Subject: Slim robot vacuum cleaner with dock

We make small motors and gearboxes for household appliances, and now want a floor cleaner of our own: a round robot vacuum that sweeps, vacuums and shines a UV lamp on the floor, with a charging dock. Plan for 30,000 a year. Our drive line runs in each powered unit before final assembly, so every drive must work as a unit by itself.

It has to pass under furniture with 80 mm of room and measure no more than 360 mm across the body. It should clean in parallel lanes at 0.2 m/s or more, cross 8 mm sills, and catch dirt 15 mm outside its own width. We want at least 1,800 Pa of suction and room for 450 ml of dirt. The robot is rated at 14.4 V and 20 W in quiet mode, and runs 1.8 hours on a charge in that mode.

It is for dry indoor floors, with hair and grit. It must not push furniture with more than 5 N, nor fall down stairs. The UV lamp must go out when the robot is lifted, even if the software hangs. IEC 60335-2-2 applies. Owners empty the dirt and clean or change filter and brushes without tools.

The dock may take 150 x 150 mm of floor and 100 mm of height, plug aside. It uses our 19 V, 0.6 A adapter with a 5.5 x 2.1 mm plug, and recharges the robot within 8 hours. The robot may stop 4 mm to either side of centre, with a full load of dirt, and must still charge. Robot and dock together: 3 kg at most.

---

## What the floor asks of the machine

I allow 2.3 kg for the robot and 0.2 kg for the dock. With the centre of mass about 14 mm ahead of the axle and a caster wheel 115 mm ahead, each driving wheel carries 22.6 x (1 - 14/115) / 2 = 9.9 N. Landing off a sill at three times that gives 30 N. Carpet asks for about 4 N of push per wheel, or 0.12 N m at a 30 mm radius. An 8 mm sill asks for 9.9 N x 20.4 mm = 0.20 N m.

## Height comes from the wheel

A 60 mm tyre, 0.7 mm of air, the 2.1 mm housing roof, a 0.2 mm gap, a 2.5 mm deck and a 2.5 mm panel add up to 68 mm. The belly is at 12 mm. A laser turret would map rooms better, but only 12 mm is left above the body, too little for a spinning scanner and its cover. A gyroscope on the main board steers the lanes instead.

The battery, four 18650 cells, lies flat under the main board. Stacked in two layers, the pack, its well, the board and its plugs would reach about 65 mm, above the 63 mm underside of the deck. A taller body could hold them, but would spend the furniture clearance on floor area that nothing needs.

## Roller on the axle line, fan beside the bin

The wheels stand on the diameter, so the robot turns on the spot. The roller lies between them on the same line. A tail roller hangs 1.5 mm above the floor, 135 mm back, so a heavy bin tips the body by 0.64°. A roller 60 mm further forward would then lift by 0.67 mm and lose most of its 1 mm wipe; on the axle line it keeps it.

The bin takes the rear bay, 133 mm wide. A fan behind it would cost 67 mm of depth. Even at 360 mm across, a bay of this width would then hold about 0.34 litres. So the fan stands to the right of the bay and blows out through the side. The bin's right wall slants by 6°, and meets the fan's foam seal only as it comes home.

## Wheels that drop but do not float

Each wheel sits on an arm that pivots 55 mm ahead of the axle and drops 20 mm. The tension spring pulls 9.3 N (0.325 N/mm x 28.5 mm) at 35 mm from the pivot, which gives 5.9 N at the wheel. Even while the wheel pushes with 4 N, the body rests on the arm with about 8.3 N, so the arm stays on its upper stop on flat floors. A stronger spring would float the body and spoil the roller's height; a fixed wheel would hang in the air on a sill.

The motor gives 3 W at 5,600 rpm, or 5.1 mN m. Four spur stages make 67.7:1, so the wheel turns at 83 rpm, 0.26 m/s. At about 65 % efficiency that is 0.22 N m, against 0.12 on carpet and 0.20 on the sill. The current limit allows 0.5 N m for a moment. The last mesh then carries 0.5 / 0.0128 = 39 N on 0.8 module teeth 5 mm wide: 39 / (0.8 x 5 x 0.3) = 33 MPa at their roots. The 4 mm axle runs in two sintered bushes.

## Brushes, roller and air

Each side brush stands 100 mm off centre and reaches 77 mm, so it sweeps 17 mm outside the body. Its motor (1.2 W, 4,100 rpm) through 23.8:1 gives 170 rpm and, at 90 % efficiency in each of two meshes, about 0.054 N m, against 0.025 needed.

The roller is 38 mm across, with two blades and two bristle rows. A 9 W motor through 6:1 turns it at 1,250 rpm with about 0.050 N m after three such meshes, against 0.04. Its gear end runs in a sealed ball bearing and a bush. The square drive is tapered, so the roller swings out by its other end.

The 54 mm impeller turns at 20,000 rpm, 57 m/s at the tip. With a head coefficient of 0.55, 1.2 x 57² x 0.55 gives about 2,100 Pa. Fan and volute hang on three rubber grommets.

## Sensing, lamp and leads

The bumper moves back 4 mm and presses two microswitches; two light springs centre it. Nine infrared pairs look ahead, and five sensors look down, one at the front, one ahead of each wheel and one behind it. The lamp's supply runs through both wheel-drop switches, so a lifted wheel puts it out without the processor.

Wheel leads have slack for the arm's swing. The top's leads have loops, so it can be held 70 mm up while they are plugged.

## Contacts that follow a tipping robot

Two bronze springs in the foot plate press on plated pads beside the caster. Each spring is 6 mm wide and each pad 18 mm, so the robot may stop 5 mm off centre. A full bin lifts the pads by 1.4 mm; the springs have 1.6 mm of room to follow under the relieved plate.

## Materials and making

At 30,000 a year the shells, housings and gears are injection moulded. Housings are ABS, with walls near 2 mm and draft of 0.6 to 1°; the roller's gear case and its cover and the side drives' lids are acetal. Front panel and sensor windows are polycarbonate. Gears alternate acetal and nylon, so unlike plastics mesh. Axles and headed pins are cold headed, contacts stamped, seals die cut; roller core and scraper are cut from extrusions. Where mould halves slide shut, edges lean 3°. Motors, pack, filter, bearings, bushes, switches, sensors and lamp are bought.

## Assembly and service

Wheel modules, side drives, roller drive and fan are built and run in first. They go into the chassis, then the main board, the bin and the top with its six screws from below, the bumper, and the battery. The roller, its cover and the side brushes come last. Bin, filter tray, roller cover and side brushes come off by hand; the battery is behind two screws.

## Check against the brief

**Size:** met. The body is 68 mm high and 320.3 mm across (limits 80 and 360). The dock is 133 x 132.5 mm and 86.5 mm high (150 x 150 and 100).

**Mass:** 2.5 kg by estimate; to be weighed.

**Speed and side reach:** met by calculation, 0.26 m/s and 17 mm against 0.2 and 15. How straight the gyroscope keeps the lanes is to be tested.

**Sills:** the belly clears 8 mm and the torque suffices with an empty bin, while a full one draws on the short peak; but the roller cover, 6 mm up, and the brush hubs, 4 mm up, may have to slide over, and the tyre needs a grip coefficient near 0.9. The hubs' slope ends at 7.1 mm, so a square sill can catch them; that slope must rise past 8 mm. To be tested.

**Suction:** about 2,100 Pa; to be tested.

**Dirt:** about 520 ml gross against 450, but only about 360 ml below the filter; if it chokes before 450 ml in tests, the bin must grow.

**Run time:** 14.4 V x 2.6 Ah / 20 W = 1.87 h, only 4 % above the need, so ageing calls for cells of higher capacity. The 20 W is to be tested. Full power takes about 40 W, and lasts under an hour.

**Recharge:** 2.6 Ah at 0.5 A is 5.2 h plus the final taper; to be tested against 8 h.

**Docking:** the sideways allowance is met. Contact force falls from about 0.7 to 0.4 N with a full bin; to be tested with dirty pads.

**Push on furniture:** about 3 N at the switches, but a stop from 0.26 m/s within the 4 mm takes 2.3 x 0.26² / (2 x 0.004) = 19 N: 5 N is missed. The infrared pairs must slow the robot first; to be tested.

**Stairs:** forward, the side sensors see an edge 78 mm before the wheels, 0.3 s at full speed; to be tested. Head on, a 60 mm stop would drop the caster wheel, only 28 mm behind the front sensor, over the edge; so forward the delay must fall to 0.02 s and braking rise to 2 m/s², for a stop in 5 + 17 = 22 mm. In reverse, these would see it only once the wheels were over, so a sensor also stands 65 mm behind each axle, beside fan and speaker. With 0.1 s of delay and braking at 1 m/s², a stop from 0.26 m/s would take 26 + 34 = 60 mm, nearly all of that. The controller therefore backs the robot at no more than 0.13 m/s, and it stops in 13 + 8 = 21 mm. A bin full of grit (0.68 kg) brings the centre of mass (0.68 x 90 - 2.3 x 14) / 2.98 = 10 mm behind the axle. The tail roller then drops over the edge before the sensors see it, and the belly lands on the edge; but the wheels stop 44 mm short of it, so the weight stays over the floor. Both the stop and whether the robot can drive off again are to be tested.

**Lamp cut-off:** met by the wiring once either wheel has dropped most of its 20 mm. This also holds when only the nose is tipped up: the body then turns on its tail roller, and both wheels have dropped fully at a slope of (20 + 1.5) / 135, or 9°, with the nose about 46 mm up. Below that the lamp goes out only if the processor acts on the floor sensors, so the need is missed there: the caster must get room to drop, and a switch there must join the lamp's supply. How much light escapes under the nose until then is to be tested.

**IEC 60335-2-2:** to be tested.

**Separate drives:** met for wheels, roller, fan and side brushes. The screws of the side drives' lids go into the chassis, and alone would leave the gearboxes loose while they run in; so each lid is also pressed onto its gear pin. With 0.02 mm of squeeze the acetal grips the pin at about 16 MPa over 18 mm². At a friction of 0.1 that holds 0.1 x 16 x 18 = 29 N, against 0.5 N for the weight of lid and motor.

**Tool-free cleaning:** met; only a latch and snaps hold bin, filter, roller and brushes.

**Hair and grit:** a sealed bearing guards the roller's drive, and felt washers those of the side brushes; the wheels' axles have only their bushes. To be tested.

Two points stay open. The roller housing does not float, so thick carpet loads the roller more; its torque there is to be measured. The gears of wheels and side brushes are greased inside ABS, whose press seats are stretched by 1 % and can crack in grease or bush oil; arms, arm covers, side cases and the roller's bearing block must become acetal.

Next:

1. Back the robot toward a stair with a full bin.
2. Tip the nose with the processor halted, and measure the light that escapes before the lamp goes out.
3. Run in a side drive unclamped before its moulds are ordered.

design.py (build123d, millimetres) builds the pieces and their assembly, and ends with product, the parts list, where each made piece names the folder of its shop programs. Its other words: bodies: what moves as one, the first standing still; joins: how the copies of a body hold; joints: a tree, each at 0 in the pose drawn; stops: copies that meet at the end of a range; couples: gears, screws, belts and cables; followers: pushed along until they touch; rolls: how it runs on the floor; springs: their two ends; cables: drawn only; order: each copy with the way it comes from, and how far; show: about six seconds of the product at work; along: threaded on before the wire is fixed; bends: pressed aside as the other moves; limbs: a latch, tab or flap that bends as part of its piece; yearly: how many are made in a year; spec: the ratings, loads, sizes and flows of such a product; drives: what moves each axis. Part 1 of 5:

FILE: design.py
"""Slim round robot vacuum on its charging dock. +y is the robot's front, +x its right."""

import math
from functools import cache

from build123d import *


# Moulding and fits
THICK, WALL, THIN = 2.5, 2, 1.7
DRAFT, FINE, SHUT_OFF = 1, 0.6, 3  # degrees: on low walls, on tall ones, and on edges where the mould's halves slide shut
COVE, SMALL_COVE = 1, 0.7  # the radius in the inside corners of thick and of thin walls
PRESS = 0.99  # a plastic seat is this much of the pin that is pressed into it
TIGHT, PLAY = 0.1, 0.1  # on the diameter: grip of barbs and bearings, running fit
LEAD_IN, LIP, LAND = 0.3, 0.8, 0.2  # the chamfer at a seat's mouth, the shoulder at its end, and the raised face that a gear's hub runs on
BIG_BOSS, BIG_PILOT, BIG_CLEAR = 6.4, 2.3, 3.2  # for 2.9 tapping screws
SMALL_BOSS, SMALL_PILOT, SMALL_CLEAR = 4.8, 1.75, 2.5  # for 2.2 tapping screws
TINY_BOSS, TINY_PILOT = 4.2, 1.35  # for 1.7 tapping screws
PIN, SHAFT, JOURNAL, SHAFT_HEX, HEX_LENGTH = 2, 4, 3.97, 3.4, 10
BUSH, BUSH_LENGTH = 8, 4  # sintered bush 4 x 8 x 4
PIVOT_LENGTH, PIVOT_HEAD, SEAT = 30, (7, 1.2), 8  # a pressed seat has no draft over this length
BOARD = 1.6
FOAM, FOAM_DENT = 3, 1  # soft foam, and how far a sealing ridge sinks into it
SIDES, HANDS = (1, -1), {1: "right", -1: "left"}

# Body
RADIUS, TOP, SHELL = 160, 68, 56
BELLY = TOP - SHELL
PANEL, SPLIT, NOTCH = 2.5, 5, 6
FRONT_PANEL_R = 155.5
BUTTON_Y, BUTTON_D, BUTTON_GROOVE = -91, 25, 29
ARC_HALF, ARC_TIP_Y, ARC_LOW, ARC_CROWN = 27, 130, 132, 139

# Chassis and top frame
FLOOR, SEAM = BELLY + THICK, 26
DECK = TOP - PANEL
CEILING = DECK - THICK
SKIRT_END = SPLIT - NOTCH
TUB_FRONT_R, DECK_FRONT_R = 153, 150
POSTS, POST_TOP = [(44, 106), (146.5, -14), (78, -124)], 52
CUP_SEAT, CUP_TOP = 15, 17.2  # sunk seats of the screws that go in from below
HATCH, HATCH_SEAT, HATCH_TOP = 1.8, 14.2, 16  # battery cover and lamp guard
FRONT_PEGS, REAR_PEGS, PEG_TRAVEL = [(100, 25), (15, 110)], [(110, -15), (15, -118)], 0.7  # the pair at the seam, the pair near the centre line
FRAME_GATE, PANEL_GATE = (14, -2, 6), (8, 10, 1.8)  # x, y and diameter of the frame's sprue; each panel's edge gate: off centre, wide, deep
BUTTON_WELL, BUTTON_FLANGE, BUTTON_TRAVEL, BUTTON_PLAY, TACT_HIGH = 64.1, (30, 65.5, 66.5), 0.3, 0.25, 1.5
BUTTON_BOARD, BUTTON_LEAD_SLOT, RIBBON_SLOT_Y = (31, 0.8), (2.4, 9.5), 20  # the board's slot: half width, and where it ends
GUIDE_FLANGE, GUIDE_SHEET = (-29, 128, 29, 141), 1.05
GRILLE_ANGLE, GRILLE_Z, GRILLE_SLOTS = -37, 41, 9
SWITCH_ANGLE, SWITCH_R, SWITCH_Z, SWITCH_CUT = 200, 154, 52, (19.2, 13)  # the cut-out of a 21 x 15 rocker switch
SWITCH_TABS, SWITCH_DEEP = (0, 7), 20
SPEAKER_AT, SPEAKER_D, SPEAKER_WALLS = (-105, -75), 28, 40
FLOOR_SENSORS, FLOOR_SENSOR = [(0, 142.8, 0), (122, 77.7, -56), (-122, 77.7, 56), (134, -65, 64), (-134, -65, -64)], (12, 6)
PAD_X, PAD_Y, PAD, PAD_LEG, PAD_SHEET = 30, 124, (18, 12), (5, 8), 0.4
PAD_BARB = [(0, 0.5), (0.35, 1.6), (0, 1.6)]  # notch under the barb: depth, height

# Bumper
BUMP, SWAY = 4, 2.5  # travel to the rear, and to each side
BUMPER_END, BUMPER_FOOT, BUMPER_TOP, BUMPER_WALL, BUMPER_LIP_R = SKIRT_END + BUMP, 16, DECK - 0.3, 3.2, 153
BUMPER_GATE = (0, 152.3)  # on a tongue of the lip, under the panel
TAB_X, TAB_PEG_Y, TAB_PEG, TAB_W = 53, 136, 3, 13
STOP_ANGLE, STOP_RIB = 16, 2.6  # the two ribs that end its travel on the chassis's rim: off the front, thick at the top
PEG_CLEAR = 1  # the room that the pegs then keep in their slots
WINDOW_ANGLE, WINDOW_LOW, WINDOW_HIGH, WINDOW_SEAT_R = 66, 36, 61.5, 158
RETAINER_SCREWS, RETAINER_SCREW_R = (-46, -20, 20, 46), 156.3
BUMP_SPRING_X, BUMP_SPRING_Y, BUMP_SPRING_Z, BUMP_SPRING = 24, 130, 30, (6, 0.45, 23.5)  # outside, wire, fitted
BUMP_SWITCH_ANGLE, BUMP_SWITCH_R, BUMP_SWITCH_Z = 27, 146.6, 31
END_TAB, TAB_ROOF, TAB_ROOM = (148.2, 6, 154, 14), BUMPER_FOOT + 0.6, TAB_W / 2 + SWAY + 0.5
MICRO, MICRO_PITCH, MICRO_TABS, MICRO_HINGE, MICRO_LIFT = (12.8, 6.5, 5.8), 6.5, 5.08, (-5.4, 5.3), 12.5

# Wheel modules; sizes along the axle count outward from the middle of the tyre
WHEEL_X, WHEEL_R, WHEEL_W, RIM_R, LUGS = 115, 30, 15, 26, 24
AXLE, PIVOT, WHEEL_MOTOR, DROP = (0, WHEEL_R), (55, 22), (52, 40), 21
WHEEL_STAGES = [(0.5, 12, 33), (0.6, 12, 35), (0.7, 12, 38), (0.8, 12, 32)]  # module, pinion, wheel
ARM_IN, ARM_WIDE, AXLE_LENGTH, COLLAR = 8.3, 14, 30, (5.6, 1.2)
ARM_FLOOR, ARM_OUT = ARM_IN + WALL, ARM_IN + ARM_WIDE
ARM_RIM = ARM_OUT - WALL
ARM_SCREWS, HORN, HORN_R = [(-12, 42), (29, 49.8), (45, 22)], (57, 57), 3.2
BOX_IN, BOX_OUT, BOX_BACK, BOX_FRONT, BOX_TOP = -11, 24.5, -33.5, 68.3, CEILING - 0.2
BOX_SCREWS = [(99, -28), (99, 62), (134, -38.5)]
SPRING_POST, SPRING_POST_D, WHEEL_SPRING = (-26, HORN[1]), 3.5, (5.5, 0.7)
SWITCH_STAND = 1.2
MOTOR_370 = dict(d=24.4, length=30.8, boss=6.4, shaft=2, reach=8, pitch=17, thread=3)
ENCODER_GAP, MAGNET_GAP, MAGNET = 2, 2, (11, 2.5)

# Caster and tail roller
CASTER_Y, CASTER_R, CASTER_W, TRAIL, FORK_R, FORK_TOP, STEM_TOP = 120, 9, 10, 5, 16, 29, 50
CASTER_AXLE, CASTER_AXLE_HEAD, THRUST_RING, SKID = 15, (3.4, 0.7), (6.2, 0.5), 2
TAIL_Y, TAIL_R, TAIL_CLEAR, TAIL_SCREW, SUNK_HEAD = -135, 5, 1.5, (10.5, 4.5), 4.2  # it runs clear of the floor until a full bin or a sill tips the body

# Side brushes
BRUSH_AT, BRUSH_REACH, BRUSH_FAN, BRUSH_TURNS = (100, 84), 77, 20, (20, 195)

# Side brush drives
SIDE_STAGES, SIDE_ANGLE = [(0.4, 12, 58), (0.4, 12, 59)], 140
SIDE_CASE_R, SIDE_FLOOR, SIDE_RIM, SIDE_LID, SIDE_EARS = 14.3, 16.2, 26.2, 28.2, (-18.5, 47.5)
SIDE_SHAFT_Z, SIDE_SHAFT_END, SIDE_HEAD, SIDE_SEAT, FELT = 5, 26.8, (6, 4), 3.4, (12, 1)  # head: across flats, high
SIDE_PIN_Z, SIDE_PIN_BOSS = 13, 5
HUB_LOW, HUB_HIGH, HUB_R, HUB_ARM, HUB_FINGER, HUB_BARB = 4, 10.2, 9.5, 17.5, 2.6, 0.35
TUFT_D, TUFT_ROOT, TUFT_LANDS, WIPE = 3, 9, 62, 0.3  # where the bristles meet the floor, and how far they and the scraper press into it
MOTOR_500 = dict(d=32, length=19.5, boss=6.4, shaft=2, reach=8, pitch=17, thread=2.5)

# Roller
ROLLER_Z, ROLLER_R, ROLLER_POSE = 18, 19, 45  # blades and bristles wipe the floor by 1
ROLLER_HALF, CORE_R, CORE_BORE, SPIGOT = 77, 10, 7, 7
TUNNEL_R, TUNNEL_LEFT, TUNNEL_RIGHT, HOOD_END = 20, -82, 86, 100
THROAT_HALF, THROAT_LOW, THROAT_HIGH, THROAT_Y = 40, 24, 37, -26.7
TUNNEL_SCREWS, TUNNEL_LUG = [(-64, 27.2), (64, 27.2), (75, -27.2)], 24.3
BLOCK, BLOCK_FROM, BLOCK_TO = 10, 79.3, 93
GUARD_LOW, GUARD_HALF, GUARD_RAMP, GUARD_RIB, CATCH_X, CATCH_Z = 6, 26, (9, 11), (-55, 22.6, 55, 24.2), 53, 24  # ramp: the y of its foot, the z of its top
HOOK_HALF = 4.3  # at its root
RELEASE_X, RELEASE_Y, RELEASE_TAB, FINGER_ROOM = 86.5, 31.2, (70, 22, 94, 38), (79.3, 33.3, 93.7, 53)
BEARING, BEARING_Z = (12, 18, 4), 1.4  # ball bearing 6701
ROLLER_STAGES, ROLLER_OUTPUT = [(0.6, 12, 40), (0.6, 15, 36)], 27
ROLLER_MOTOR, ROLLER_CASE_RIM, ROLLER_SCREWS = (-20, 48.5), 13, [(-17, 31), (12, 52)]  # as seen from the left
MOTOR_385 = dict(d=27.7, length=37.8, boss=10, shaft=2.3, reach=8, pitch=16, thread=2.5)

# Fan
FAN_AT, FAN_EARS = (104.5, -68), [(36.5, 16), (-26.5, 28.5), (-24.5, -38)]
VOLUTE_LOW, VOLUTE_FLOOR, VOLUTE_TOP, VOLUTE_R = 33, 34.5, 47, 30.5
IMPELLER_R, EYE_R, VANES, VANE_LOW, VANE_HIGH = 27, 12, 9, 38.6, 45
OUTLET_HALF, OUTLET_LOW, OUTLET_HIGH, OUTLET_RIDGE = 19, 50.2, 59.4, 1.3
GROMMET_Z, GROMMET, SHOULDER = VOLUTE_LOW - 1.5, (9, 6, 4, 4.5), 4  # outside, groove, bore, height; the screw's shoulder
FAN_MOTOR = dict(d=28, length=14, boss=8, shaft=3, reach=9, pitch=16, thread=2.5)

# Bin
BAY_HALF, BIN_HALF, BIN_FRONT, BIN_LOW, BIN_RIM, BIN_TOP = 66.5, 65.9, -29.8, FLOOR + 0.05, 61, CEILING - 0.3
BIN_GATE, GATE_TRACK, GATE_RELIEF = (0, -90), 0.6, 0.4  # what is left of a gate slides in a track in the floor, or in a relief where there is a gap already
WEDGE_Y, WEDGE = -104, 6  # ahead of this the right wall slants in by so many degrees, and meets its seal only as the bin comes home
BAY_GUIDES, BAY_GUIDE_D = [(-1, -50), (-1, -90), (-1, -130), (1, -120), (1, -136)], 3  # side and y of the ribs that leave the bin 0.15 of play
FILTER_AT, FILTER, FILTER_BAND = (-3.5, FAN_AT[1]), (112, 36, 8), 2.3  # the band as it is squeezed
PLENUM_LOW, TRAY_LOW, TRAY_FLOOR, TRAY_TONGUE = 40.2, 41.7, 42.9, 12
FLAP, FLAP_Z, FLAP_HINGE, FLAP_OPEN = (84, 22, 0.5), 33, 5, 75  # it bends so far above its middle
LID_CATCH_Y, LID_CATCH_Z = -111, 49.5
LATCH_HALF, LATCH_FRONT, LATCH_BACK, LATCH_LOW, LATCH_TRAVEL = 15, -136, -147, 44, 3
THUMB_HALF, PAWL, PAWL_RAMP, PAWL_PLAY = 13, (-8, -145.6, 8, -139.4), 30, 0.3
LATCH_SPRING, LATCH_SEAT = (6, 0.6, 21.5), 38

# Battery, lamp and boards
PACK, PACK_Y, WELL_HALF, WELL_ROOF, WELL_SCREW_X = (134, 37, 19), 63.25, (76.5, 19.25), 35, 72
PLUG_BAY, PACK_PAD = (36, 100), (50, 13)  # the bay holds the pack's plug and lead: half width, front
LAMP_Y, LAMP_LENGTH, TROUGH_HALF, TROUGH_ROOF, GUARD_SCREW_X = 37.5, 92, (56, 4.5), 21.5, 51.5
MAIN_Z, MAIN_OUTLINE, MAIN_SCREWS = 42, [(76, 38), (76, 78), (54, 98)], [(61, 55), (42, 79)]
SERIES = {"PH": (2, 4.5, 6, 8), "VH": (3.96, 8.5, 10.9, 16.5), "MF": (3, 4.4, 9.9, 17.3)}  # JST PH and VH, Molex Micro-Fit 3.0: pitch, depth, height, height with the plug in
REAR_ROW, FRONT_ROW, SIDE_ROW, LYING_ROW, PACK_PLUG_AT = 42, 94, 72, 48, (-22, 86.5)
SOCKETS = {  # on the main board: series, ways, x, y, turn; the battery's hangs under it; those of switch and roller lie side by side, and take unlike plugs
    "battery": ("VH", 3, *PACK_PLUG_AT, 0), "power": ("VH", 2, -22, LYING_ROW, 0), "pads": ("PH", 2, 17, FRONT_ROW, 0), "roller": ("MF", 2, -33, LYING_ROW + 1, 0),
    "fan": ("PH", 4, 38, REAR_ROW, 0), "lamp": ("PH", 2, 14, REAR_ROW, 0), "speaker": ("PH", 2, -12, REAR_ROW, 0), "button": ("PH", 2, 0, REAR_ROW, 0),
    "front floor": ("PH", 3, -17, FRONT_ROW, 0), "front sensors": ("PH", 8, 0, FRONT_ROW, 0),
    "right rear floor": ("PH", 3, 25, REAR_ROW, 0), "left rear floor": ("PH", 3, -43.5, REAR_ROW, 0),
    **{f"{hand} {name}": ("PH", ways, side * x, y, side * turn) for side, hand in HANDS.items() for name, (ways, x, y, turn) in {
        "wheel": (6, 56, REAR_ROW, 0), "drop": (2, SIDE_ROW, 52, 90), "floor": (3, SIDE_ROW, 61, 90), "sensors": (8, 61, 86, -42),
        "brush": (2, 46, FRONT_ROW, 0), "bump": (2, 30, FRONT_ROW, 0)}.items()},
}
VH_HOLE, VH_PIN_ROW = 1.7, (4, 0.55)  # the pins' row lies so far ahead of a lying and an upright header's origin
MF_HOLE, MF_PIN_ROW, MF_PEG, MF_PEG_ROW = 1, -1, 3, -5.3  # likewise for the pins and the peg of a Micro-Fit header
RIM_LEADS, ENCODER_LEADS, DOCK_LEADS = 124, 9, (2, 24)  # where wires are soldered to the small boards
RIM_BOARD_Z, RIM_BOARD_R, RIM_BOARD_ENDS, RIM_SCREW, SENSOR_STEP = 53, 146, [(28, 121), (42.5, 134)], (20, 125), 14

# Dock
DOCK_AT = (5, 216)
DOCK_W, DOCK_D, DOCK_R, DOCK_H, DOCK_EDGE, DOCK_BOW = 133, 57, 26.5, 86, 10, 450  # bow: the radius of its back
PLATE_TOP, PLATE_EDGE = 7, 5
SCOOP_HALF, SCOOP_LOW, SCOOP_Y, SCOOP_BLEND = 38, 54, -23, 2
LENSES, LENS_D = [(-26, 9), (0, 9)], 5
JACK_Y, JACK_Z = 1.5, 18
WALL_LEAD = [(140, 258, 47), (162, 246, 52), (165, 257, 100)]  # the adapter's lead goes on up to the wall
FERRITE_AT, FERRITE_WAY, FERRITE = (132, 231, 28), (22, 13), (13, 26)  # way: heading and slope

# Inside the dock
PLATE_FRONT, FOOT, SOLE, CASTER_NOTCH = -104, 1.5, 1.5, (21, -77)
DOCK_POSTS, DOCK_POST_TOP, SOLE_SCREW = [(35, 17), (48, -11)], 70, (PAD_X, -13)
DOCK_FEET = [(48, -88), (52, 6)]
DOCK_BOARD, DOCK_BOARD_Y, JACK_FACE = (-40, 9, 60.5, 76), 8, 62.3
CONTACT_ROOT, CONTACT_PEG, CONTACT_W, CONTACT_SHEET, CONTACT_BEND, CONTACT_RISE = -2, -6, 6, 0.8, 2.4, 55
CONTACT_RELIEF = (45, 0.6)  # under the plate, over each contact's arm: how far back from the crest, deep
JOGGLE_Y, JOGGLE, JOGGLE_LENGTH = -20, 10, 6


def level(z):
    return Plane.XY.offset(z)


def polar(r, angle, at=(0, 0)):
    return at[0] + r * math.cos(math.radians(angle)), at[1] + r * math.sin(math.radians(angle))


def bearing(a, b):
    return math.degrees(math.atan2(b[1] - a[1], b[0] - a[0]))


def turned(point, angle, at=(0, 0)):
    return polar(math.dist(at, point), bearing(at, point) + angle, at)


def meet(a, ra, b, rb):
    """The point ra from a and rb from b, to the left of the line from a to b."""
    d = math.dist(a, b)
    return polar(ra, bearing(a, b) + math.degrees(math.acos((ra**2 + d**2 - rb**2) / (2 * ra * d))), a)


def lean(height, draft=FINE):
    return height * math.tan(math.radians(draft))


def centres(stage):
    module, pinion, wheel = stage
    return module * (pinion + wheel) / 2


def both(spots):
    """Points (x, y) or rectangles (x0, y0, x1, y1), and their mirror images."""
    return [*spots, *[(-s[0], s[1]) if len(s) == 2 else (-s[2], s[1], -s[0], s[3]) for s in spots]]


def around(x, y, half_x, half_y):
    return x - half_x, y - half_y, x + half_x, y + half_y


# Gear centres and other places that follow from the sizes
THIRD_GEAR = polar(centres(WHEEL_STAGES[3]), 15, AXLE)
SECOND_GEAR = polar(centres(WHEEL_STAGES[2]), -15, THIRD_GEAR)
FIRST_GEAR = meet(SECOND_GEAR, centres(WHEEL_STAGES[1]), WHEEL_MOTOR, centres(WHEEL_STAGES[0]))
WHEEL_PINS = [FIRST_GEAR, SECOND_GEAR, THIRD_GEAR]
WHEEL_MOTOR_TURN = bearing(WHEEL_MOTOR, FIRST_GEAR) + 90
DROPPED_MOTOR = turned(WHEEL_MOTOR, DROP, PIVOT)
LIFT_SWITCH_TURN = 110
LIFT_SWITCH = polar(-4.5, LIFT_SWITCH_TURN, polar(MOTOR_370["d"] / 2 + 6.05, LIFT_SWITCH_TURN + 90, DROPPED_MOTOR))
LIFT_PEG, LIFT_SCREW = (polar(s * MICRO_PITCH / 2, LIFT_SWITCH_TURN, LIFT_SWITCH) for s in SIDES)
BUMP_SWITCH_AT = polar(BUMP_SWITCH_R, 90 - BUMP_SWITCH_ANGLE)
BUMP_PEG, BUMP_SCREW = (polar(s * MICRO_PITCH / 2, -BUMP_SWITCH_ANGLE, BUMP_SWITCH_AT) for s in SIDES)
TAIL_SCREWS, TAIL_GATE = both([(TAIL_SCREW[0], TAIL_Y + TAIL_SCREW[1])]), (7, -9)
PORT_AT, PORT_Z = (BIN_HALF - lean(FAN_AT[1] - WEDGE_Y, WEDGE), FAN_AT[1]), (OUTLET_LOW + OUTLET_HIGH) / 2
SIDE_PIN = (centres(SIDE_STAGES[1]), 0)
SIDE_MOTOR = (SIDE_PIN[0] + centres(SIDE_STAGES[0]), 0)
ROLLER_AXIS = (0, ROLLER_Z)
ROLLER_IDLING = (ROLLER_STAGES[1][0], ROLLER_STAGES[1][2], ROLLER_OUTPUT)
ROLLER_PIN = polar(centres(ROLLER_STAGES[0]), -7, ROLLER_MOTOR)
IDLER_PIN = meet(ROLLER_PIN, centres(ROLLER_STAGES[1]), ROLLER_AXIS, centres(ROLLER_IDLING))
ROLLER_MOTOR_TURN = bearing(ROLLER_MOTOR, ROLLER_PIN) + 90
RIM_BOARD_TURNS = (0, -3 * SENSOR_STEP, 3 * SENSOR_STEP)
RIM_SCREWS = [turned(spot, angle) for angle in RIM_BOARD_TURNS for spot in both([RIM_SCREW])]
SIDE_SCREWS = both([polar(r, SIDE_ANGLE, BRUSH_AT) for r in SIDE_EARS])
FAN_SCREWS = [(FAN_AT[0] + x, FAN_AT[1] + y) for x, y in FAN_EARS]
RETAINER_SPOTS = [polar(RETAINER_SCREW_R, 90 - angle) for angle in RETAINER_SCREWS]


def pegs(spots, d, z0, z1, mode=Mode.ADD, draft=DRAFT):
    """Round bosses or cores, d across at z0, that narrow by their draft toward z1."""
    with BuildSketch(level(z0)) as sketch:
        with Locations(*spots):
            Circle(d / 2)
    extrude(sketch.sketch, z1 - z0, taper=draft, mode=mode)


def bores(spots, d, z0, z1):
    pegs(spots, d, z0, z1, Mode.SUBTRACT, 0)


def seats(spots, d, mouth, end):
    """Straight holes for pins, shafts and bushes, with a lead-in at their mouth."""
    bores(spots, d, mouth, end)
    pegs(spots, d + 2 * LEAD_IN, mouth, mouth + math.copysign(LEAD_IN + 0.1, end - mouth), Mode.SUBTRACT, 45)


def slots(places, d, travel, z0, z1, draft=0):
    """Holes at (spot, angle), drawn out by travel to each side along that angle."""
    with BuildSketch(level(z0)) as sketch:
        with Locations(*[Location(spot, angle) for spot, angle in places]):
            SlotCenterToCenter(2 * travel, d)
    extrude(sketch.sketch, z1 - z0, taper=draft, mode=Mode.SUBTRACT)


def pilots(spots, d, mouth, end):
    """Holes for tapping screws, drafted from their mouth."""
    pegs(spots, d, mouth, end, Mode.SUBTRACT, FINE)


def pads(boxes, z0, z1, mode=Mode.ADD, draft=DRAFT, r=0):
    """Ribs, blocks or pockets on rectangles (x0, y0, x1, y1) at z0, that narrow by their draft toward z1."""
    with BuildSketch(level(z0)) as sketch:
        for x0, y0, x1, y1 in boxes:
            with Locations(((x0 + x1) / 2, (y0 + y1) / 2)):
                RectangleRounded(x1 - x0, y1 - y0, r) if r else Rectangle(x1 - x0, y1 - y0)
    extrude(sketch.sketch, z1 - z0, taper=draft, mode=mode)


def ribs(boxes, z0, z1, draft=DRAFT):
    """Pads that run into each other, each with its own draft."""
    for box in boxes:
        pads([box], z0, z1, draft=draft)


def pockets(boxes, z0, z1, draft=DRAFT, r=0):
    pads(boxes, z0, z1, Mode.SUBTRACT, draft, r)


def wall(outer, inner, z0, z1, angle=DRAFT):
    """A wall between two outlines at z0, that thins by its draft toward z1."""
    with BuildPart() as ring:
        with BuildSketch(level(z0)):
            add(outer)
            add(inner, mode=Mode.SUBTRACT)
        extrude(amount=z1 - z0, dir=(0, 0, 1))
        draft(ring.faces().filter_by(Plane.XY, reverse=True), level(z0), angle)
    add(ring.part)


def hollow(mouths, top, floor, angle, r):
    """Drafted pockets under the faces of a sketch, rounded into their floors."""
    for mouth in mouths.faces():
        with BuildPart() as room:
            extrude(mouth, floor - top, dir=(0, 0, 1))
            draft(room.faces().filter_by(Plane.XY, reverse=True), level(top), -angle)
            fillet(room.edges().group_by(Axis.Z)[0], r)
        add(room.part, mode=Mode.SUBTRACT)


def roots(part, z, way=1):
    """The inside corners at which walls leave a floor on the level z: upward, or with way = -1 downward."""
    floors, walls = [], set()
    for face in part.faces():
        low, high = sorted(way * (corner.Z - z) for corner in (face.bounding_box().min, face.bounding_box().max))
        if high > 0.01:
            walls.update(face.edges())
        elif low > -0.01 and way * face.normal_at().Z > 0:
            floors += face.edges()
    return ShapeList(edge for edge in floors if edge in walls)


def wrapped(circles, inset=0):
    """The outline of a band laid round circles (centre, radius), listed anticlockwise."""
    ring = [(c, r - inset) for c, r in circles]
    ways = [bearing(a, b) - math.degrees(math.acos((ra - rb) / math.dist(a, b))) for (a, ra), (b, rb) in zip(ring, ring[1:] + ring[:1])]
    with BuildSketch() as sketch:
        with BuildLine():
            for k, (centre, r) in enumerate(ring):
                after, r_after = ring[(k + 1) % len(ring)]
                CenterArc(centre, r, ways[k - 1], (ways[k] - ways[k - 1]) % 360)
                Line(polar(r, ways[k], centre), polar(r_after, ways[k], after))
        make_face()
    return sketch.sketch


# ---- Chassis ----
def plan(front_r, inset=0):
    """The body from above: the full radius behind the bumper's ends, a smaller arc set back by its travel ahead of them."""
    with BuildSketch() as sketch:
        Circle(RADIUS - inset)
        with Locations((0, SKIRT_END - inset)):
            Rectangle(3 * RADIUS, 2 * RADIUS, align=(Align.CENTER, Align.MIN), mode=Mode.SUBTRACT)
        with Locations((0, -BUMP)):
            Circle(front_r - inset)
    return sketch.sketch


def tongue_cores():
    """The steel that reaches up through the floor to form the underside of the spring tongues."""
    with BuildPart() as cores:
        pads(both([(BUMP_SPRING_X - 3.4, BUMP_SPRING_Y - 2, BUMP_SPRING_X + 3.4, BUMP_SPRING_Y + 11.5)]), BELLY - 1, BUMP_SPRING_Z - 1, draft=SHUT_OFF)
        pads([(-RADIUS, BUMP_SPRING_Y - 0.5, RADIUS, RADIUS)], BELLY - 1, BUMP_SPRING_Z, Mode.INTERSECT)
    return cores.part


def tab_pockets():
    """The pockets under the front rim in which the bumper's lower tabs slide."""
    with BuildPart() as cores:
        pads(both([(TAB_X - TAB_ROOM, TAB_PEG_Y - 8.7, TAB_X + TAB_ROOM, RADIUS)]), BELLY, TAB_ROOF)
    return cores.part


def make_chassis():
    cups = both(BOX_SCREWS) + TUNNEL_SCREWS
    well = around(0, PACK_Y, *WELL_HALF)
    trough = around(0, LAMP_Y, *TROUGH_HALF)
    caster = [(0, CASTER_Y)]
    well_x = WHEEL_X + BOX_OUT + LIP + 0.3
    tunnel = TUNNEL_R + WALL + 0.3
    plug_bay = (-PLUG_BAY[0], PACK_Y, *PLUG_BAY)
    x0, y0, x1, y1 = FINGER_ROOM
    with BuildPart() as chassis:
        # floor and rim
        extrude(level(BELLY) * plan(TUB_FRONT_R), FLOOR - BELLY)
        chamfer(chassis.faces().sort_by(Axis.Z)[0].edges().filter_by(GeomType.CIRCLE), 1.8)
        wall(plan(TUB_FRONT_R), plan(TUB_FRONT_R, THICK), FLOOR, SEAM)
        pockets(both([(120, 42, RADIUS, 68)]), SEAM, 17)  # room for the pivot pins
        pockets([around(0, -RADIUS, BAY_HALF + lean(SEAM - FLOOR), 40)], SEAM, FLOOR, draft=FINE)
        # bin bay, wheel wells, the sills and finger rooms that the roller cover catches on, the speaker's box, and ribs
        pads(both([(BAY_HALF, -140.5, BAY_HALF + 2.5, -26.4), (well_x, BOX_BACK, well_x + 2.5, 40)]), FLOOR, CEILING - 0.1, draft=FINE)
        ribs(both([(47.5, -28.8, BAY_HALF + 1, -GUARD_HALF - 0.4), (x0 - 5, y0 - THIN, x1 + THIN, y1 + THIN), (BAY_HALF, -143.6, BAY_HALF + 2.5, -139)]), FLOOR, CATCH_Z, draft=FINE)
        ribs([(-146, -51, -BAY_HALF - 1, -49), (-86, -97, -84, -50), (-126, -92, -124, -50), (-120, -97, -BAY_HALF - 1, -95)], FLOOR, SPEAKER_WALLS, draft=FINE)
        ribs([(-150, -51, -145, -49), (-126, -97, -124, -91), (-126, -97, -119, -95)], FLOOR, SEAM - 2, draft=FINE)
        ribs([(-78.8, -124, -77.2, -96), (BAY_HALF + 1, -106.8, 80, -105.2), (BAY_HALF + 1, -40.3, 78, -38.7), (124.2, -52.8, 149.6, -51.2), (124.2, -96.8, 125.8, -51.2),
              (BAY_HALF + 1, -96.8, 125.8, -95.2),
              *both([(BAY_HALF + 1, -124.8, 98.6, -123.2), (146.5, -14.8, 158.2, -13.2), (43.2, 83, 44.8, 106), (12, 105.2, 44, 106.8), (23.2, 100, 24.8, 106),
                     (59.2, 83, 60.8, 104.8), (44, 103.2, 60.8, 104.8)])], FLOOR, SEAM - 2)
        pads(both([(well_x, 32, well_x + 5.8, 40), (0, 100, 14, 106.5)]), FLOOR, FLOOR + 1.5, draft=FINE)  # these fill the tips of the narrow wedges between two walls
        # battery well, lamp trough and caster socket, all open below
        pads([around(0, PACK_Y, WELL_HALF[0] + WALL, WELL_HALF[1] + WALL)], FLOOR, WELL_ROOF + WALL, r=8)
        pads([(-PLUG_BAY[0] - WALL, PACK_Y, PLUG_BAY[0] + WALL, PLUG_BAY[1] + WALL)], FLOOR, WELL_ROOF + WALL, r=8)
        pads([(-TROUGH_HALF[0] - WALL, trough[1] - WALL, TROUGH_HALF[0] + WALL, well[1] - 1)], FLOOR, TROUGH_ROOF + WALL)
        pegs(caster, 2 * (FORK_R + 1 + WALL), FLOOR, FORK_TOP + WALL)
        pegs(caster, 8.6, FORK_TOP + WALL, STEM_TOP)
        # posts, bosses and the stands of the bumper's springs; all of these are rounded into the floor
        pegs(both(POSTS), 10.4, FLOOR, POST_TOP, draft=FINE)
        pegs(SIDE_SCREWS, SMALL_BOSS, FLOOR, SIDE_RIM)
        pegs(FAN_SCREWS, BIG_BOSS + 1, FLOOR, GROMMET_Z)
        ribs(both([(FORK_R - 0.5, BUMP_SPRING_Y - 2.3, BUMP_SPRING_X + 5, BUMP_SPRING_Y + 0.16), (BUMP_SPRING_X + 0.2, 119, BUMP_SPRING_X + 1.8, BUMP_SPRING_Y - 1)]), FLOOR, BUMP_SPRING_Z + 4, draft=FINE)
        fillet(roots(chassis, FLOOR), COVE)
        # the hollows, with the bosses and stops in them
        with BuildPart(mode=Mode.SUBTRACT) as hollows:
            pads([well, plug_bay], BELLY, WELL_ROOF, r=6)
            pads(both([FINGER_ROOM]), BELLY, CATCH_Z - WALL, r=1.5)
            pads([trough], BELLY, TROUGH_ROOF, r=1)
            pegs(caster, 2 * (FORK_R + 1), BELLY, FORK_TOP)
            fillet([edge for face in hollows.faces().filter_by(Plane.XY) if face.center().Z > FLOOR for edge in face.edges()], SMALL_COVE)
        pegs(caster, THRUST_RING[0], FORK_TOP, FORK_TOP - THRUST_RING[1])
        pegs(both(MAIN_SCREWS), 4.6, WELL_ROOF, WELL_ROOF - 1)
        pegs(both([(WELL_SCREW_X, PACK_Y)]), SMALL_BOSS, WELL_ROOF, HATCH_TOP, draft=FINE)
        pegs(both([(GUARD_SCREW_X, LAMP_Y)]), SMALL_BOSS, TROUGH_ROOF, HATCH_TOP)
        pads(both([(PACK[0] / 2 + 0.1, PACK_Y - 0.8, WELL_HALF[0] + 0.5, PACK_Y + 0.8)]), WELL_ROOF, HATCH_TOP + 1, draft=FINE)
        pads(both([(LAMP_LENGTH / 2 + 0.1, LAMP_Y - 0.7, TROUGH_HALF[0] + 0.5, LAMP_Y + 0.7)]), TROUGH_ROOF, HATCH_TOP + 0.5)
        # the bin's guides, the notch for its outlet and the track that clears its gate; screw cups, the board's bosses and the speaker's seat
        pegs([(side * (BIN_HALF - lean(BIN_RIM - FLOOR) + 0.15 + BAY_GUIDE_D / 2), y) for side, y in BAY_GUIDES], BAY_GUIDE_D, FLOOR, CEILING - 0.1, draft=FINE)
        pockets([around(BAY_HALF, FAN_AT[1], 5, OUTLET_HALF + 6)], CEILING, VOLUTE_TOP - 0.5)
        pockets([(-4, -RADIUS - 10, 4, BIN_GATE[1] + 4)], FLOOR, FLOOR - GATE_TRACK, draft=45, r=3)
        pegs(cups, 9.5, FLOOR, CUP_TOP)
        pegs(both(MAIN_SCREWS), BIG_BOSS, WELL_ROOF + WALL, MAIN_Z)
        pegs([SPEAKER_AT], SPEAKER_D + 3.4, FLOOR, FLOOR + 2.5)
        bores([SPEAKER_AT], SPEAKER_D + 0.3, FLOOR, FLOOR + 3)
        bores([SPEAKER_AT], SPEAKER_D - 4, FLOOR - 1, FLOOR)  # room for the cone
        # bumper: switch stands, spring tongues and the pockets of the lower tabs
        with BuildSketch(level(FLOOR)):
            with PolarLocations(BUMP_SWITCH_R, 2, 90 - BUMP_SWITCH_ANGLE, 4 * BUMP_SWITCH_ANGLE):
                Rectangle(3, 12)
        extrude(amount=BUMP_SWITCH_Z - FLOOR, taper=DRAFT)
        pegs(both([BUMP_SCREW]), TINY_BOSS + 0.4, FLOOR, BUMP_SWITCH_Z, draft=FINE)
        pegs(both([BUMP_PEG]), PIN - 0.06, BUMP_SWITCH_Z, BUMP_SWITCH_Z + 4, draft=FINE)
        pilots(both([BUMP_SCREW]), TINY_PILOT, BUMP_SWITCH_Z, BUMP_SWITCH_Z - 4.5)
        pads(both([(BUMP_SPRING_X - 2.1, BUMP_SPRING_Y - 1, BUMP_SPRING_X + 2.1, BUMP_SPRING_Y + 10)]), BUMP_SPRING_Z - 1, BUMP_SPRING_Z + 1)
        add(tongue_cores(), mode=Mode.SUBTRACT)
        with BuildSketch(level(FLOOR)):
            with Locations(*both([(TAB_X, TAB_PEG_Y - 10.7)])):
                Rectangle(2 * (TAB_ROOM + WALL), 30, align=(Align.CENTER, Align.MIN))
            add(plan(TUB_FRONT_R, 1), mode=Mode.INTERSECT)
        extrude(amount=TAB_ROOF + WALL - FLOOR, taper=DRAFT)
        add(tab_pockets(), mode=Mode.SUBTRACT)
        pegs(both([(TAB_X, TAB_PEG_Y)]), TAB_PEG, TAB_ROOF, BUMPER_FOOT - 2.7)
        # openings in the floor
        pockets(both([(WHEEL_X - 8.7, -31.4, well_x - 0.1, 32), (WHEEL_X + 7.5, 0, well_x - 0.1, 50), (CATCH_X - 5, -GUARD_HALF - 0.35, CATCH_X + 5, 0),
                      (RELEASE_X - 5, RELEASE_Y - 3, RELEASE_X + 5, RELEASE_Y + 0.35)])
                + [(TUNNEL_LEFT, -tunnel, TUNNEL_RIGHT + 2.5, tunnel), (GUARD_RIB[0] - 1, 0, GUARD_RIB[2] + 1, GUARD_RIB[3] + 0.4), (-100.8, -14, 0, 14), (0, -8, HOOD_END + 2.5, 8)], BELLY, FLOOR + COVE, draft=0)
        pockets(both([around(PAD_X + s * (PAD[0] / 2 - 0.6), PAD_Y, 0.6, PAD_LEG[0] / 2 - TIGHT / 2) for s in SIDES]), BELLY, FLOOR, draft=0)
        with BuildSketch(level(BELLY)):
            with Locations(*[Location((x, y), angle) for x, y, angle in FLOOR_SENSORS]):
                Rectangle(FLOOR_SENSOR[0] + PLAY, FLOOR_SENSOR[1] + PLAY)
            with Locations(*both([BRUSH_AT])):
                Circle(FELT[0] / 2 + 0.15)
            with Locations(*both([polar(SIDE_PIN[0], SIDE_ANGLE, BRUSH_AT)])):  # these clock the side drives
                Circle(SIDE_PIN_BOSS / 2 + 0.15)
            with Locations(SPEAKER_AT):
                Circle(1.5)
                with PolarLocations(5, 7):
                    Circle(1.5)
                with PolarLocations(9.8, 14):
                    Circle(1.5)
            with Locations(FAN_AT):  # some of the exhaust leaves here, past the fan's motor
                with GridLocations(4.5, 0, 6, 1):
                    SlotOverall(24, 2.5, rotation=90)
        extrude(amount=FLOOR + COVE - BELLY, mode=Mode.SUBTRACT)
        with BuildSketch(level(FLOOR)):  # flat seats for the floor sensors' barbs
            with Locations(*[Location((x, y), angle) for x, y, angle in FLOOR_SENSORS]):
                Rectangle(FLOOR_SENSOR[0] + 2, FLOOR_SENSOR[1] + PLAY)
        extrude(amount=COVE, mode=Mode.SUBTRACT)
        # screw holes, the stem's bearing and the ways for leads
        pegs(both(POSTS), 7, BELLY, POST_TOP - WALL, Mode.SUBTRACT, FINE)
        pegs(cups, 6.2, BELLY, CUP_SEAT, Mode.SUBTRACT)
        bores(both(POSTS), BIG_CLEAR, POST_TOP - WALL, POST_TOP)
        bores(cups, BIG_CLEAR, CUP_SEAT, CUP_TOP)
        pilots(SIDE_SCREWS, SMALL_PILOT, SIDE_RIM, FLOOR + 1)
        pilots(FAN_SCREWS, BIG_PILOT, GROMMET_Z, FLOOR + 2)
        pilots(both(MAIN_SCREWS), BIG_PILOT, MAIN_Z, WELL_ROOF)
        pilots(both([(WELL_SCREW_X, PACK_Y)]), SMALL_PILOT, HATCH_TOP, HATCH_TOP + 10)
        pilots(both([(GUARD_SCREW_X, LAMP_Y)]), SMALL_PILOT, HATCH_TOP, TROUGH_ROOF + 0.3)
        seats(caster, SHAFT + 2 * PLAY, STEM_TOP, FORK_TOP - THRUST_RING[1])
        with Locations(*[(x, y, FLOOR) for x, y in TAIL_SCREWS]):
            CounterSinkHole(SMALL_CLEAR / 2, SUNK_HEAD / 2 + 0.2, THICK, 90)
        bores(both([(LAMP_LENGTH / 2 - 3, LAMP_Y)]), 3.5, TROUGH_ROOF, TROUGH_ROOF + WALL)
        pockets([around(*PACK_PLUG_AT, 7.6, 5)], WELL_ROOF, WELL_ROOF + WALL, draft=0, r=1)
        # reliefs for the gates of the two hatches and of the tail fork
        pockets([around(0, PLUG_BAY[1], 2.5, GATE_RELIEF), around(TROUGH_HALF[0], LAMP_Y, GATE_RELIEF, 2)], BELLY, BELLY + HATCH)
        pegs([(TAIL_GATE[0], TAIL_Y + TAIL_GATE[1])], 4, BELLY, BELLY + GATE_RELIEF + 0.1, Mode.SUBTRACT, 45)
    return chassis.part


def hatch(half, corner, screw_x):
    """A flat cover in the floor, with a sunk screw at each end."""
    screws = both([(screw_x, 0)])
    pads([around(0, 0, half[0] - 0.3, half[1] - 0.3)], BELLY, BELLY + HATCH, r=corner)
    pegs(screws, 7.8, BELLY + HATCH, HATCH_TOP)
    pegs(screws, 4.8, BELLY, HATCH_SEAT, Mode.SUBTRACT)
    bores(screws, SMALL_CLEAR, HATCH_SEAT, HATCH_TOP)


def make_battery_cover():
    with BuildPart() as cover:
        hatch(WELL_HALF, 5.7, WELL_SCREW_X)
        pads([(0.3 - PLUG_BAY[0], 0, PLUG_BAY[0] - 0.3, PLUG_BAY[1] - PACK_Y - 0.3)], BELLY, BELLY + HATCH, r=5.7)
    return cover.part


def make_lamp_guard():
    """Two ribs stand beside the tube up to the trough's roof, and carry a knock past the glass."""
    end = LAMP_LENGTH / 2 - 7.5
    with BuildPart() as guard:
        hatch(TROUGH_HALF, 1, GUARD_SCREW_X)
        pads([around(0, s * 3.45, end, 0.65) for s in SIDES], BELLY + HATCH, TROUGH_ROOF - 0.1, draft=FINE)
        with BuildSketch(level(BELLY)):
            with GridLocations(9.5, 0, 8, 1):
                RectangleRounded(8, 4.8, 1)
        extrude(amount=HATCH, taper=DRAFT, mode=Mode.SUBTRACT)
    return guard.part


def make_battery_pad():
    with BuildPart() as pad:
        pads([around(0, 0, *PACK_PAD)], 0, FOAM, draft=0, r=3)
    return pad.part


def make_charging_pad():
    """The face lies under z = 0; two barbed legs go up through the floor."""
    half, t = PAD[0] / 2, PAD_SHEET
    with BuildPart() as pad:
        with BuildSketch(Plane.XZ) as section:
            Polygon((-half, -t), (half, -t), (half, PAD_LEG[1]), (half - t, PAD_LEG[1]), (half - t, 0), (t - half, 0), (t - half, PAD_LEG[1]), (-half, PAD_LEG[1]), align=None)
            fillet(section.vertices().group_by(Axis.Y)[1], t)
            fillet(section.vertices().group_by(Axis.Y)[0], 2 * t)
        extrude(amount=PAD_LEG[0] / 2, both=True)
        with BuildSketch(Plane.YZ):
            for s in SIDES:
                Polygon(*[(s * (PAD_LEG[0] / 2 - depth), z) for depth, z in PAD_BARB[::-s]], align=None)
        extrude(amount=half, both=True, mode=Mode.SUBTRACT)
        pads([around(0, 0, half - 1.5, PAD[1] / 2)], -t, 0, draft=0, r=1)
    return pad.part


# ---- Top ----
def radial(angle, r, z):
    """An upright plane at radius r that faces outward."""
    return Plane((*polar(r, angle), z), x_dir=(*polar(1, angle + 90), 0), z_dir=(*polar(1, angle), 0))


def grille_slots():
    with BuildPart() as slots:
        for k in range(GRILLE_SLOTS):
            y = polar(RADIUS, GRILLE_ANGLE)[1] + 4.6 * (k - (GRILLE_SLOTS - 1) / 2)
            with BuildSketch(Plane.YZ.offset(math.sqrt(RADIUS**2 - y**2) + 2)):
                with Locations((y, GRILLE_Z)):
                    SlotOverall(20, 2.7, rotation=90)
            extrude(amount=-8, taper=DRAFT)
    return slots.part


def switch_recess():
    with BuildPart() as recess:
        for (wide, high), inner, outer, corner in (((27, 19), SWITCH_R, RADIUS + 2, 3), ((SWITCH_CUT[0] + 0.2, SWITCH_CUT[1]), SWITCH_R - 2.2, SWITCH_R, 0.1)):
            flare = lean(outer - inner, SWITCH_ANGLE - 180 + DRAFT)  # so that it draws out along -x
            with BuildSketch(radial(SWITCH_ANGLE, inner, SWITCH_Z)):
                RectangleRounded(wide, high, corner)
            with BuildSketch(radial(SWITCH_ANGLE, outer, SWITCH_Z)):
                with Locations((-flare / 2, 0)):
                    RectangleRounded(wide + flare, high + lean(outer - inner, 4 * DRAFT), corner)
            loft(ruled=True)
    return recess.part


SHELF = BUMPER_TOP - WALL - 0.05


def tab_shelves():
    """The recesses in the deck in which the bumper's upper tabs slide; they are open to the front."""
    with BuildPart() as cores:
        pads(both([(TAB_X - TAB_ROOM, TAB_PEG_Y - 8.7, TAB_X + TAB_ROOM, RADIUS - 4), (END_TAB[0] - SWAY - 0.7, END_TAB[1] - BUMP - 0.7, RADIUS - 4, 38)]), DECK, SHELF)
    return cores.part


def pawl_lead_in():
    """The chamfer under the deck's rear edge, where the bin's pawl comes in."""
    with BuildPart() as core:
        with BuildSketch(Plane.YZ):
            Polygon((-RADIUS - 1, CEILING), (2.5 - RADIUS, CEILING), (-RADIUS - 1, CEILING + lean(3.5, PAWL_RAMP)), align=None)
        extrude(amount=PAWL[2] + 1, both=True)
    return core.part


def make_top_frame():
    with BuildPart() as frame:
        extrude(level(CEILING) * plan(DECK_FRONT_R), THICK)
        # skirt, on both sides of the bin's mouth
        with BuildSketch(level(CEILING)):
            Circle(RADIUS)
            Circle(RADIUS - THICK, mode=Mode.SUBTRACT)
            with Locations((0, SKIRT_END)):
                Rectangle(3 * RADIUS, 2 * RADIUS, align=(Align.CENTER, Align.MIN), mode=Mode.SUBTRACT)
            Rectangle(2 * BAY_HALF, 3 * RADIUS, mode=Mode.SUBTRACT)
        extrude(amount=SEAM - CEILING, taper=FINE)
        with BuildSketch(level(CEILING)):
            with Locations(Location(polar(SWITCH_R + 0.9, SWITCH_ANGLE), SWITCH_ANGLE)):
                Rectangle(5.6, 34)
        extrude(amount=SWITCH_Z - 11.5 - CEILING, taper=FINE)
        add(switch_recess(), mode=Mode.SUBTRACT)
        add(grille_slots(), mode=Mode.SUBTRACT)
        # ribs and bosses under the deck
        pads([(-64, -25, 64, -23.8), (-80, 36, 80, 37.2), (-70, 105.4, 70, 106.6), *both([(29.4, -24, 30.6, 106), (78.8, 36, 80, 80)])], CEILING, CEILING - 2.5)
        pads([(-78.8, 70, 78.8, 71.2), (-29.4, 3, 29.4, 4.2), *both([(BAY_HALF + 3, -124.6, 98, -123.4), (BAY_HALF + 3, -100.6, 122, -99.4), (BAY_HALF + 3, -38, 120, -36.8),
                                                                 (79.4, 74.4, 124, 75.6)])], CEILING, CEILING - 2.5)
        with BuildSketch(level(CEILING)):  # a shade between each infrared emitter and its receiver
            with PolarLocations(RIM_BOARD_R - 2.3, 9, 90 - 4 * SENSOR_STEP, 9 * SENSOR_STEP):
                Rectangle(4, 1.3)
        extrude(amount=RIM_BOARD_Z + BOARD + 0.2 - CEILING, taper=DRAFT)
        pegs(both(POSTS), BIG_BOSS + 0.2, CEILING, POST_TOP)
        pegs(RIM_SCREWS, SMALL_BOSS, CEILING, RIM_BOARD_Z + BOARD)
        pilots(both(POSTS), BIG_PILOT, POST_TOP, CEILING)
        pilots(RIM_SCREWS, SMALL_PILOT, RIM_BOARD_Z + BOARD, CEILING)
        # shelves for the bumper's upper tabs and for its ends
        with BuildSketch(level(CEILING)):
            with Locations(*both([(TAB_X, TAB_PEG_Y - 10.7)])):
                Rectangle(2 * (TAB_ROOM + WALL), 30, align=(Align.CENTER, Align.MIN))
            add(plan(DECK_FRONT_R), mode=Mode.INTERSECT)
        extrude(amount=SHELF - 1.8 - CEILING, taper=DRAFT)
        inner, outer = END_TAB[0] - SWAY - 2.5, RADIUS - BUMPER_WALL - SWAY - 1
        with BuildSketch(level(SHELF)):
            Polygon((inner, -0.5), (outer, -0.5), (outer, END_TAB[3] + 1), (inner + 1.5, 39), (inner, 39), align=None)
            mirror(about=Plane.YZ)
        extrude(amount=WALL, dir=(0, 0, -1))
        add(tab_shelves(), mode=Mode.SUBTRACT)
        # seats of the button board, its flat cable and the light guide; the latch's catch
        bores([(0, BUTTON_Y)], BUTTON_BOARD[0] + 0.4, BUTTON_WELL, DECK)
        pockets([(-4, BUTTON_Y, 4, RIBBON_SLOT_Y)], BUTTON_WELL, DECK, draft=0)
        pockets([around(0, RIBBON_SLOT_Y, 5, 3), (PAWL[0] - 0.5, PAWL[1] - PAWL_PLAY, PAWL[2] + 0.5, PAWL[3] + 1), (-24, ARC_TIP_Y, 24, ARC_CROWN)], DECK, CEILING)
        add(pawl_lead_in(), mode=Mode.SUBTRACT)
        x0, y0, x1, y1 = GUIDE_FLANGE
        pockets([(x0 - 0.2, y0 - 0.2, x1 + 0.2, y1 + 0.2)], DECK, DECK - GUIDE_SHEET, r=2)
        # the panels' pegs: slots across the body set the seam, slots along it centre the panel, and neither binds as the mouldings shrink
        slots([(spot, angle) for pair in (FRONT_PEGS, REAR_PEGS) for peg, angle in zip(pair, (0, 90)) for spot in both([peg])], 3.2, PEG_TRAVEL, CEILING, DECK)
    return frame.part


def crescent(grow=0):
    with BuildSketch() as sketch:
        with BuildLine():
            ThreePointArc((-ARC_HALF - grow, ARC_TIP_Y + 0.7 + grow), (0, ARC_CROWN + grow), (ARC_HALF + grow, ARC_TIP_Y + 0.7 + grow))
            ThreePointArc((-ARC_HALF - grow, ARC_TIP_Y - 0.7 - grow), (0, ARC_LOW - grow), (ARC_HALF + grow, ARC_TIP_Y - 0.7 - grow))
            for s in SIDES:
                Line((s * (ARC_HALF + grow), ARC_TIP_Y - 0.7 - grow), (s * (ARC_HALF + grow), ARC_TIP_Y + 0.7 + grow))
        make_face()
    return sketch.sketch


def seam_relief(side):
    """A notch under the seam's edge, for what is left of the other panel's gate."""
    x, wide, deep = PANEL_GATE
    with BuildPart() as notch:
        pads([around(side * x, SPLIT, wide / 2 + 1, 0.25 + GATE_RELIEF)], DECK, DECK + deep + 0.1, draft=SHUT_OFF)
    return notch.part


def make_front_panel():
    with BuildPart() as panel:
        with BuildSketch(level(DECK)):
            Circle(FRONT_PANEL_R)
            with Locations((0, SPLIT + 0.15)):
                Rectangle(3 * RADIUS, 2 * RADIUS, align=(Align.CENTER, Align.MAX), mode=Mode.SUBTRACT)
        extrude(amount=PANEL)
        fillet(panel.faces().sort_by(Axis.Z)[-1].edges().filter_by(GeomType.CIRCLE), 1.5)
        extrude(level(DECK) * crescent(0.15), PANEL, dir=(0, 0, 1), mode=Mode.SUBTRACT)  # window for the light guide, which glows through the tint
        pegs(both(FRONT_PEGS), 3, DECK, CEILING + 0.2)
        pockets([(-SWAY - 2.5, BUMPER_GATE[1] - BUMP - 2.5, SWAY + 2.5, BUMPER_GATE[1] + 2.3)], DECK, DECK + GATE_RELIEF, draft=45, r=1)  # clears the bumper's gate
        add(seam_relief(1), mode=Mode.SUBTRACT)
    return panel.part

def make_rear_panel():
    with BuildPart() as panel:
        Cylinder(RADIUS, TOP, align=(Align.CENTER, Align.CENTER, Align.MIN))
        fillet(panel.faces().sort_by(Axis.Z)[-1].edges(), 2)
        split(bisect_by=level(DECK))
        pockets([(-2 * RADIUS, SPLIT - 0.15, 2 * RADIUS, 2 * RADIUS), *both([(RADIUS - NOTCH, SKIRT_END, 2 * RADIUS, RADIUS)])], DECK, TOP, draft=0)
        with Locations((0, BUTTON_Y, TOP)):
            CounterSinkHole(BUTTON_D / 2 + 0.3, BUTTON_GROOVE / 2, counter_sink_angle=150)
        bores([(0, BUTTON_Y)], BUTTON_FLANGE[0] + 0.6 + 2 * GATE_RELIEF, DECK, BUTTON_FLANGE[2] + BUTTON_PLAY)  # room for the flange and its gate
        pegs(both(REAR_PEGS), 3, DECK, CEILING + 0.2)
        pegs([FRAME_GATE[:2]], FRAME_GATE[2] + 3, DECK, DECK + GATE_RELIEF + 0.1, Mode.SUBTRACT, 45)  # clears the frame's gate
        add(seam_relief(-1), mode=Mode.SUBTRACT)
    return panel.part


def make_button():
    d, low, high = BUTTON_FLANGE
    with BuildPart() as button:
        pegs([(0, 0)], BUTTON_D, high, TOP)
        fillet(button.faces().sort_by(Axis.Z)[-1].edges(), 0.8)
        pegs([(0, 0)], d, low, high)  # flange under the panel
        pegs([(0, 0)], BUTTON_D - 2.6, low, high + 0.3, Mode.SUBTRACT)
        pegs([(0, 0)], 2.4, high + 0.3, BUTTON_WELL + BUTTON_BOARD[1] + TACT_HIGH)  # it rests on the switch by this pip
    return button.part


def make_light_guide():
    with BuildPart() as guide:
        pads([GUIDE_FLANGE], DECK - GUIDE_SHEET, DECK, r=2)
        extrude(level(DECK) * crescent(), PANEL, dir=(0, 0, 1))
    return guide.part


# ---- Bumper ----
def front_arc(profile, angle):
    """A section (radius, z) swept through angle on each side of the front."""
    with BuildPart() as sweep:
        with BuildSketch(Plane(origin=(0, 0, 0), x_dir=(*polar(1, 90 - angle), 0), z_dir=(*polar(1, -angle), 0))):
            Polygon(*profile, align=None)
        revolve(axis=Axis.Z, revolution_arc=2 * angle)
    return sweep.part


def window_opening():
    """The window's seat and the opening behind it, as one side core forms them."""
    low, high, seat, reach = WINDOW_LOW, WINDOW_HIGH, WINDOW_SEAT_R, RADIUS + 2
    foot = seat + lean(high - low)
    with BuildPart() as core:
        add(front_arc([(foot, low), (RADIUS + 1, low - 0.2), (reach, low - 0.2), (reach, high + 0.2), (RADIUS + 1, high + 0.2), (seat, high)], WINDOW_ANGLE))
        add(front_arc([(150, low + 2.6), (RADIUS, low + 2), (RADIUS, high - 2), (150, high - 2.6)], WINDOW_ANGLE - 1))
    return core.part


def bumper_tabs(z0):
    with BuildSketch(level(z0)) as tabs:
        with Locations(*both([(TAB_X, TAB_PEG_Y - 4)])):
            Rectangle(TAB_W, 30, align=(Align.CENTER, Align.MIN))
        Circle(RADIUS - 4, mode=Mode.INTERSECT)
    extrude(tabs.sketch, WALL)


def make_bumper():
    under = BUMPER_TOP - WALL
    slim, inner = lean(under - BUMPER_FOOT), RADIUS - BUMPER_WALL
    seat_y = BUMP_SPRING_Y + BUMP_SPRING[2] - lean(under - BUMP_SPRING_Z)
    stop_r = TUB_FRONT_R - slim
    with BuildPart() as bumper:
        with BuildSketch(Plane.XZ) as section:
            Polygon((inner + slim, BUMPER_FOOT), (RADIUS - slim, BUMPER_FOOT), (RADIUS, under), (RADIUS, BUMPER_TOP), (BUMPER_LIP_R, BUMPER_TOP), (BUMPER_LIP_R, under), (inner, under), align=None)
            fillet(section.vertices().group_by(Axis.Y)[-1].sort_by(Axis.X)[-1], 1.8)
        revolve(axis=Axis.Z, revolution_arc=180)
        pockets([(-2 * RADIUS, -20, 2 * RADIUS, BUMPER_END + lean(BUMPER_TOP - BUMPER_FOOT))], BUMPER_FOOT, BUMPER_TOP, draft=FINE)
        bumper_tabs(under)
        pads([*both([END_TAB]), (-4, BUMPER_GATE[1] - 1.7, 4, RADIUS - 4)], under, BUMPER_TOP, draft=0)
        # screw bosses, the two ribs that stop a blow on the chassis's rim, and spring seats; the window cuts through them
        pegs(RETAINER_SPOTS, SMALL_BOSS + 0.4, under, BUMPER_FOOT, draft=FINE)
        with BuildSketch(level(under)):
            with PolarLocations(stop_r, 2, 90 - STOP_ANGLE, 4 * STOP_ANGLE):
                Rectangle(inner + 1.5 - stop_r, STOP_RIB, align=(Align.MIN, Align.CENTER))
        extrude(amount=BUMPER_FOOT - under, taper=FINE)
        with BuildSketch(level(under)):
            for s in SIDES:
                with Locations(*both([(BUMP_SPRING_X + s * 3.2, seat_y)])):
                    Rectangle(3.1, 10, align=(Align.CENTER, Align.MIN))
                with Locations(*both([(BUMP_SPRING_X + s * 4.1, seat_y - 1.5)])):
                    Rectangle(1.9, 10, align=(Align.CENTER, Align.MIN))
            Circle(inner + 1, mode=Mode.INTERSECT)
        extrude(amount=BUMP_SPRING_Z - 3.5 - under, taper=FINE)
        add(window_opening(), mode=Mode.SUBTRACT)
        pilots(RETAINER_SPOTS, SMALL_PILOT, BUMPER_FOOT, BUMPER_FOOT + 10)
    return bumper.part


def make_bumper_window():
    low, high = WINDOW_LOW + 0.1, WINDOW_HIGH - 0.1
    slim, face = lean(high - low), RADIUS + 0.3
    with BuildPart() as window:
        add(front_arc([(WINDOW_SEAT_R + slim, low), (face - slim, low), (face, high), (WINDOW_SEAT_R, high)], WINDOW_ANGLE))
        with BuildSketch(level(high)):
            Polygon((0, 0), polar(2 * RADIUS, 90.1 - WINDOW_ANGLE), (0, 3 * RADIUS), polar(2 * RADIUS, 89.9 + WINDOW_ANGLE), align=None)
        extrude(amount=low - high, taper=FINE, mode=Mode.INTERSECT)
    return window.part


def make_bumper_retainer():
    """Its kite-shaped slots ride on two pegs: the springs centre the bumper in their points, and a slanting blow slides it back and across.
    The slots are longer than the travel, so that no blow ends on a peg."""
    low, wide, long = BUMPER_FOOT - WALL, SWAY + PEG_CLEAR / 2, BUMP + PEG_CLEAR
    kite = [(0, 0), (wide, wide), (wide / 2, long), (-wide / 2, long), (-wide, wide)]
    with BuildPart() as retainer:
        add(front_arc([(153.8, low), (RADIUS - 1.5, low), (RADIUS - 0.5, low + 1), (RADIUS - 0.5, BUMPER_FOOT), (153.8, BUMPER_FOOT)], RETAINER_SCREWS[-1] + 3))
        bumper_tabs(low)
        with BuildSketch(level(low)):
            with Locations(*both([(TAB_X, TAB_PEG_Y)])):
                add(wrapped([(corner, TAB_PEG / 2 + 0.02) for corner in kite]))
        extrude(amount=WALL, dir=(0, 0, 1), mode=Mode.SUBTRACT)
        bores(RETAINER_SPOTS, SMALL_CLEAR, low, BUMPER_FOOT)
    return retainer.part


def coil(outside, wire, length):
    with BuildPart() as spring:
        pegs([(0, 0)], outside, 0, length, draft=0)
        bores([(0, 0)], outside - 2 * wire, 0, length)
    return spring.part


def make_bumper_spring():
    return coil(*BUMP_SPRING)


# ---- Gears: 20 degree involute, pinions shifted out and wheels in by the same amount ----
SHIFT, TOOTH_THINNING = 0.3, 0.05
PIN_GATE, BUSH_GATE, GATE_LUG = 3.6, 5.4, 1.8  # radius of the gate on a gear that runs on a pin, or against a bush; width of its lug


def teeth(module, count, shift, z0, z1):
    """A ring of teeth on its root disc; one tooth lies on +x."""
    pressure = math.radians(20)
    pitch = module * count / 2
    base, tip, root = pitch * math.cos(pressure), pitch + module * (1 + shift), pitch - module * (1.25 - shift)
    start = max(base, root)
    involute = lambda angle: math.tan(angle) - angle
    half = lambda r: math.degrees((math.pi / 2 + 2 * shift * math.tan(pressure) - TOOTH_THINNING / module) / count + involute(pressure) - involute(math.acos(base / r)))
    flanks = [[polar(r, s * half(r)) for r in (start, start + 0.45 * (tip - start), tip)] for s in SIDES]
    with BuildSketch() as tooth:
        with BuildLine():
            ThreePointArc(*flanks[0])
            ThreePointArc(*flanks[1])
            ThreePointArc(flanks[0][2], (tip, 0), flanks[1][2])
            Polyline(flanks[0][0], polar(root - 0.2, half(start)), polar(root - 0.2, -half(start)), flanks[1][0])
        make_face()
    with BuildSketch(level(z0)) as ring:
        with PolarLocations(0, count):
            add(tooth.sketch)
        Circle(root)
    extrude(ring.sketch, z1 - z0, dir=(0, 0, 1))
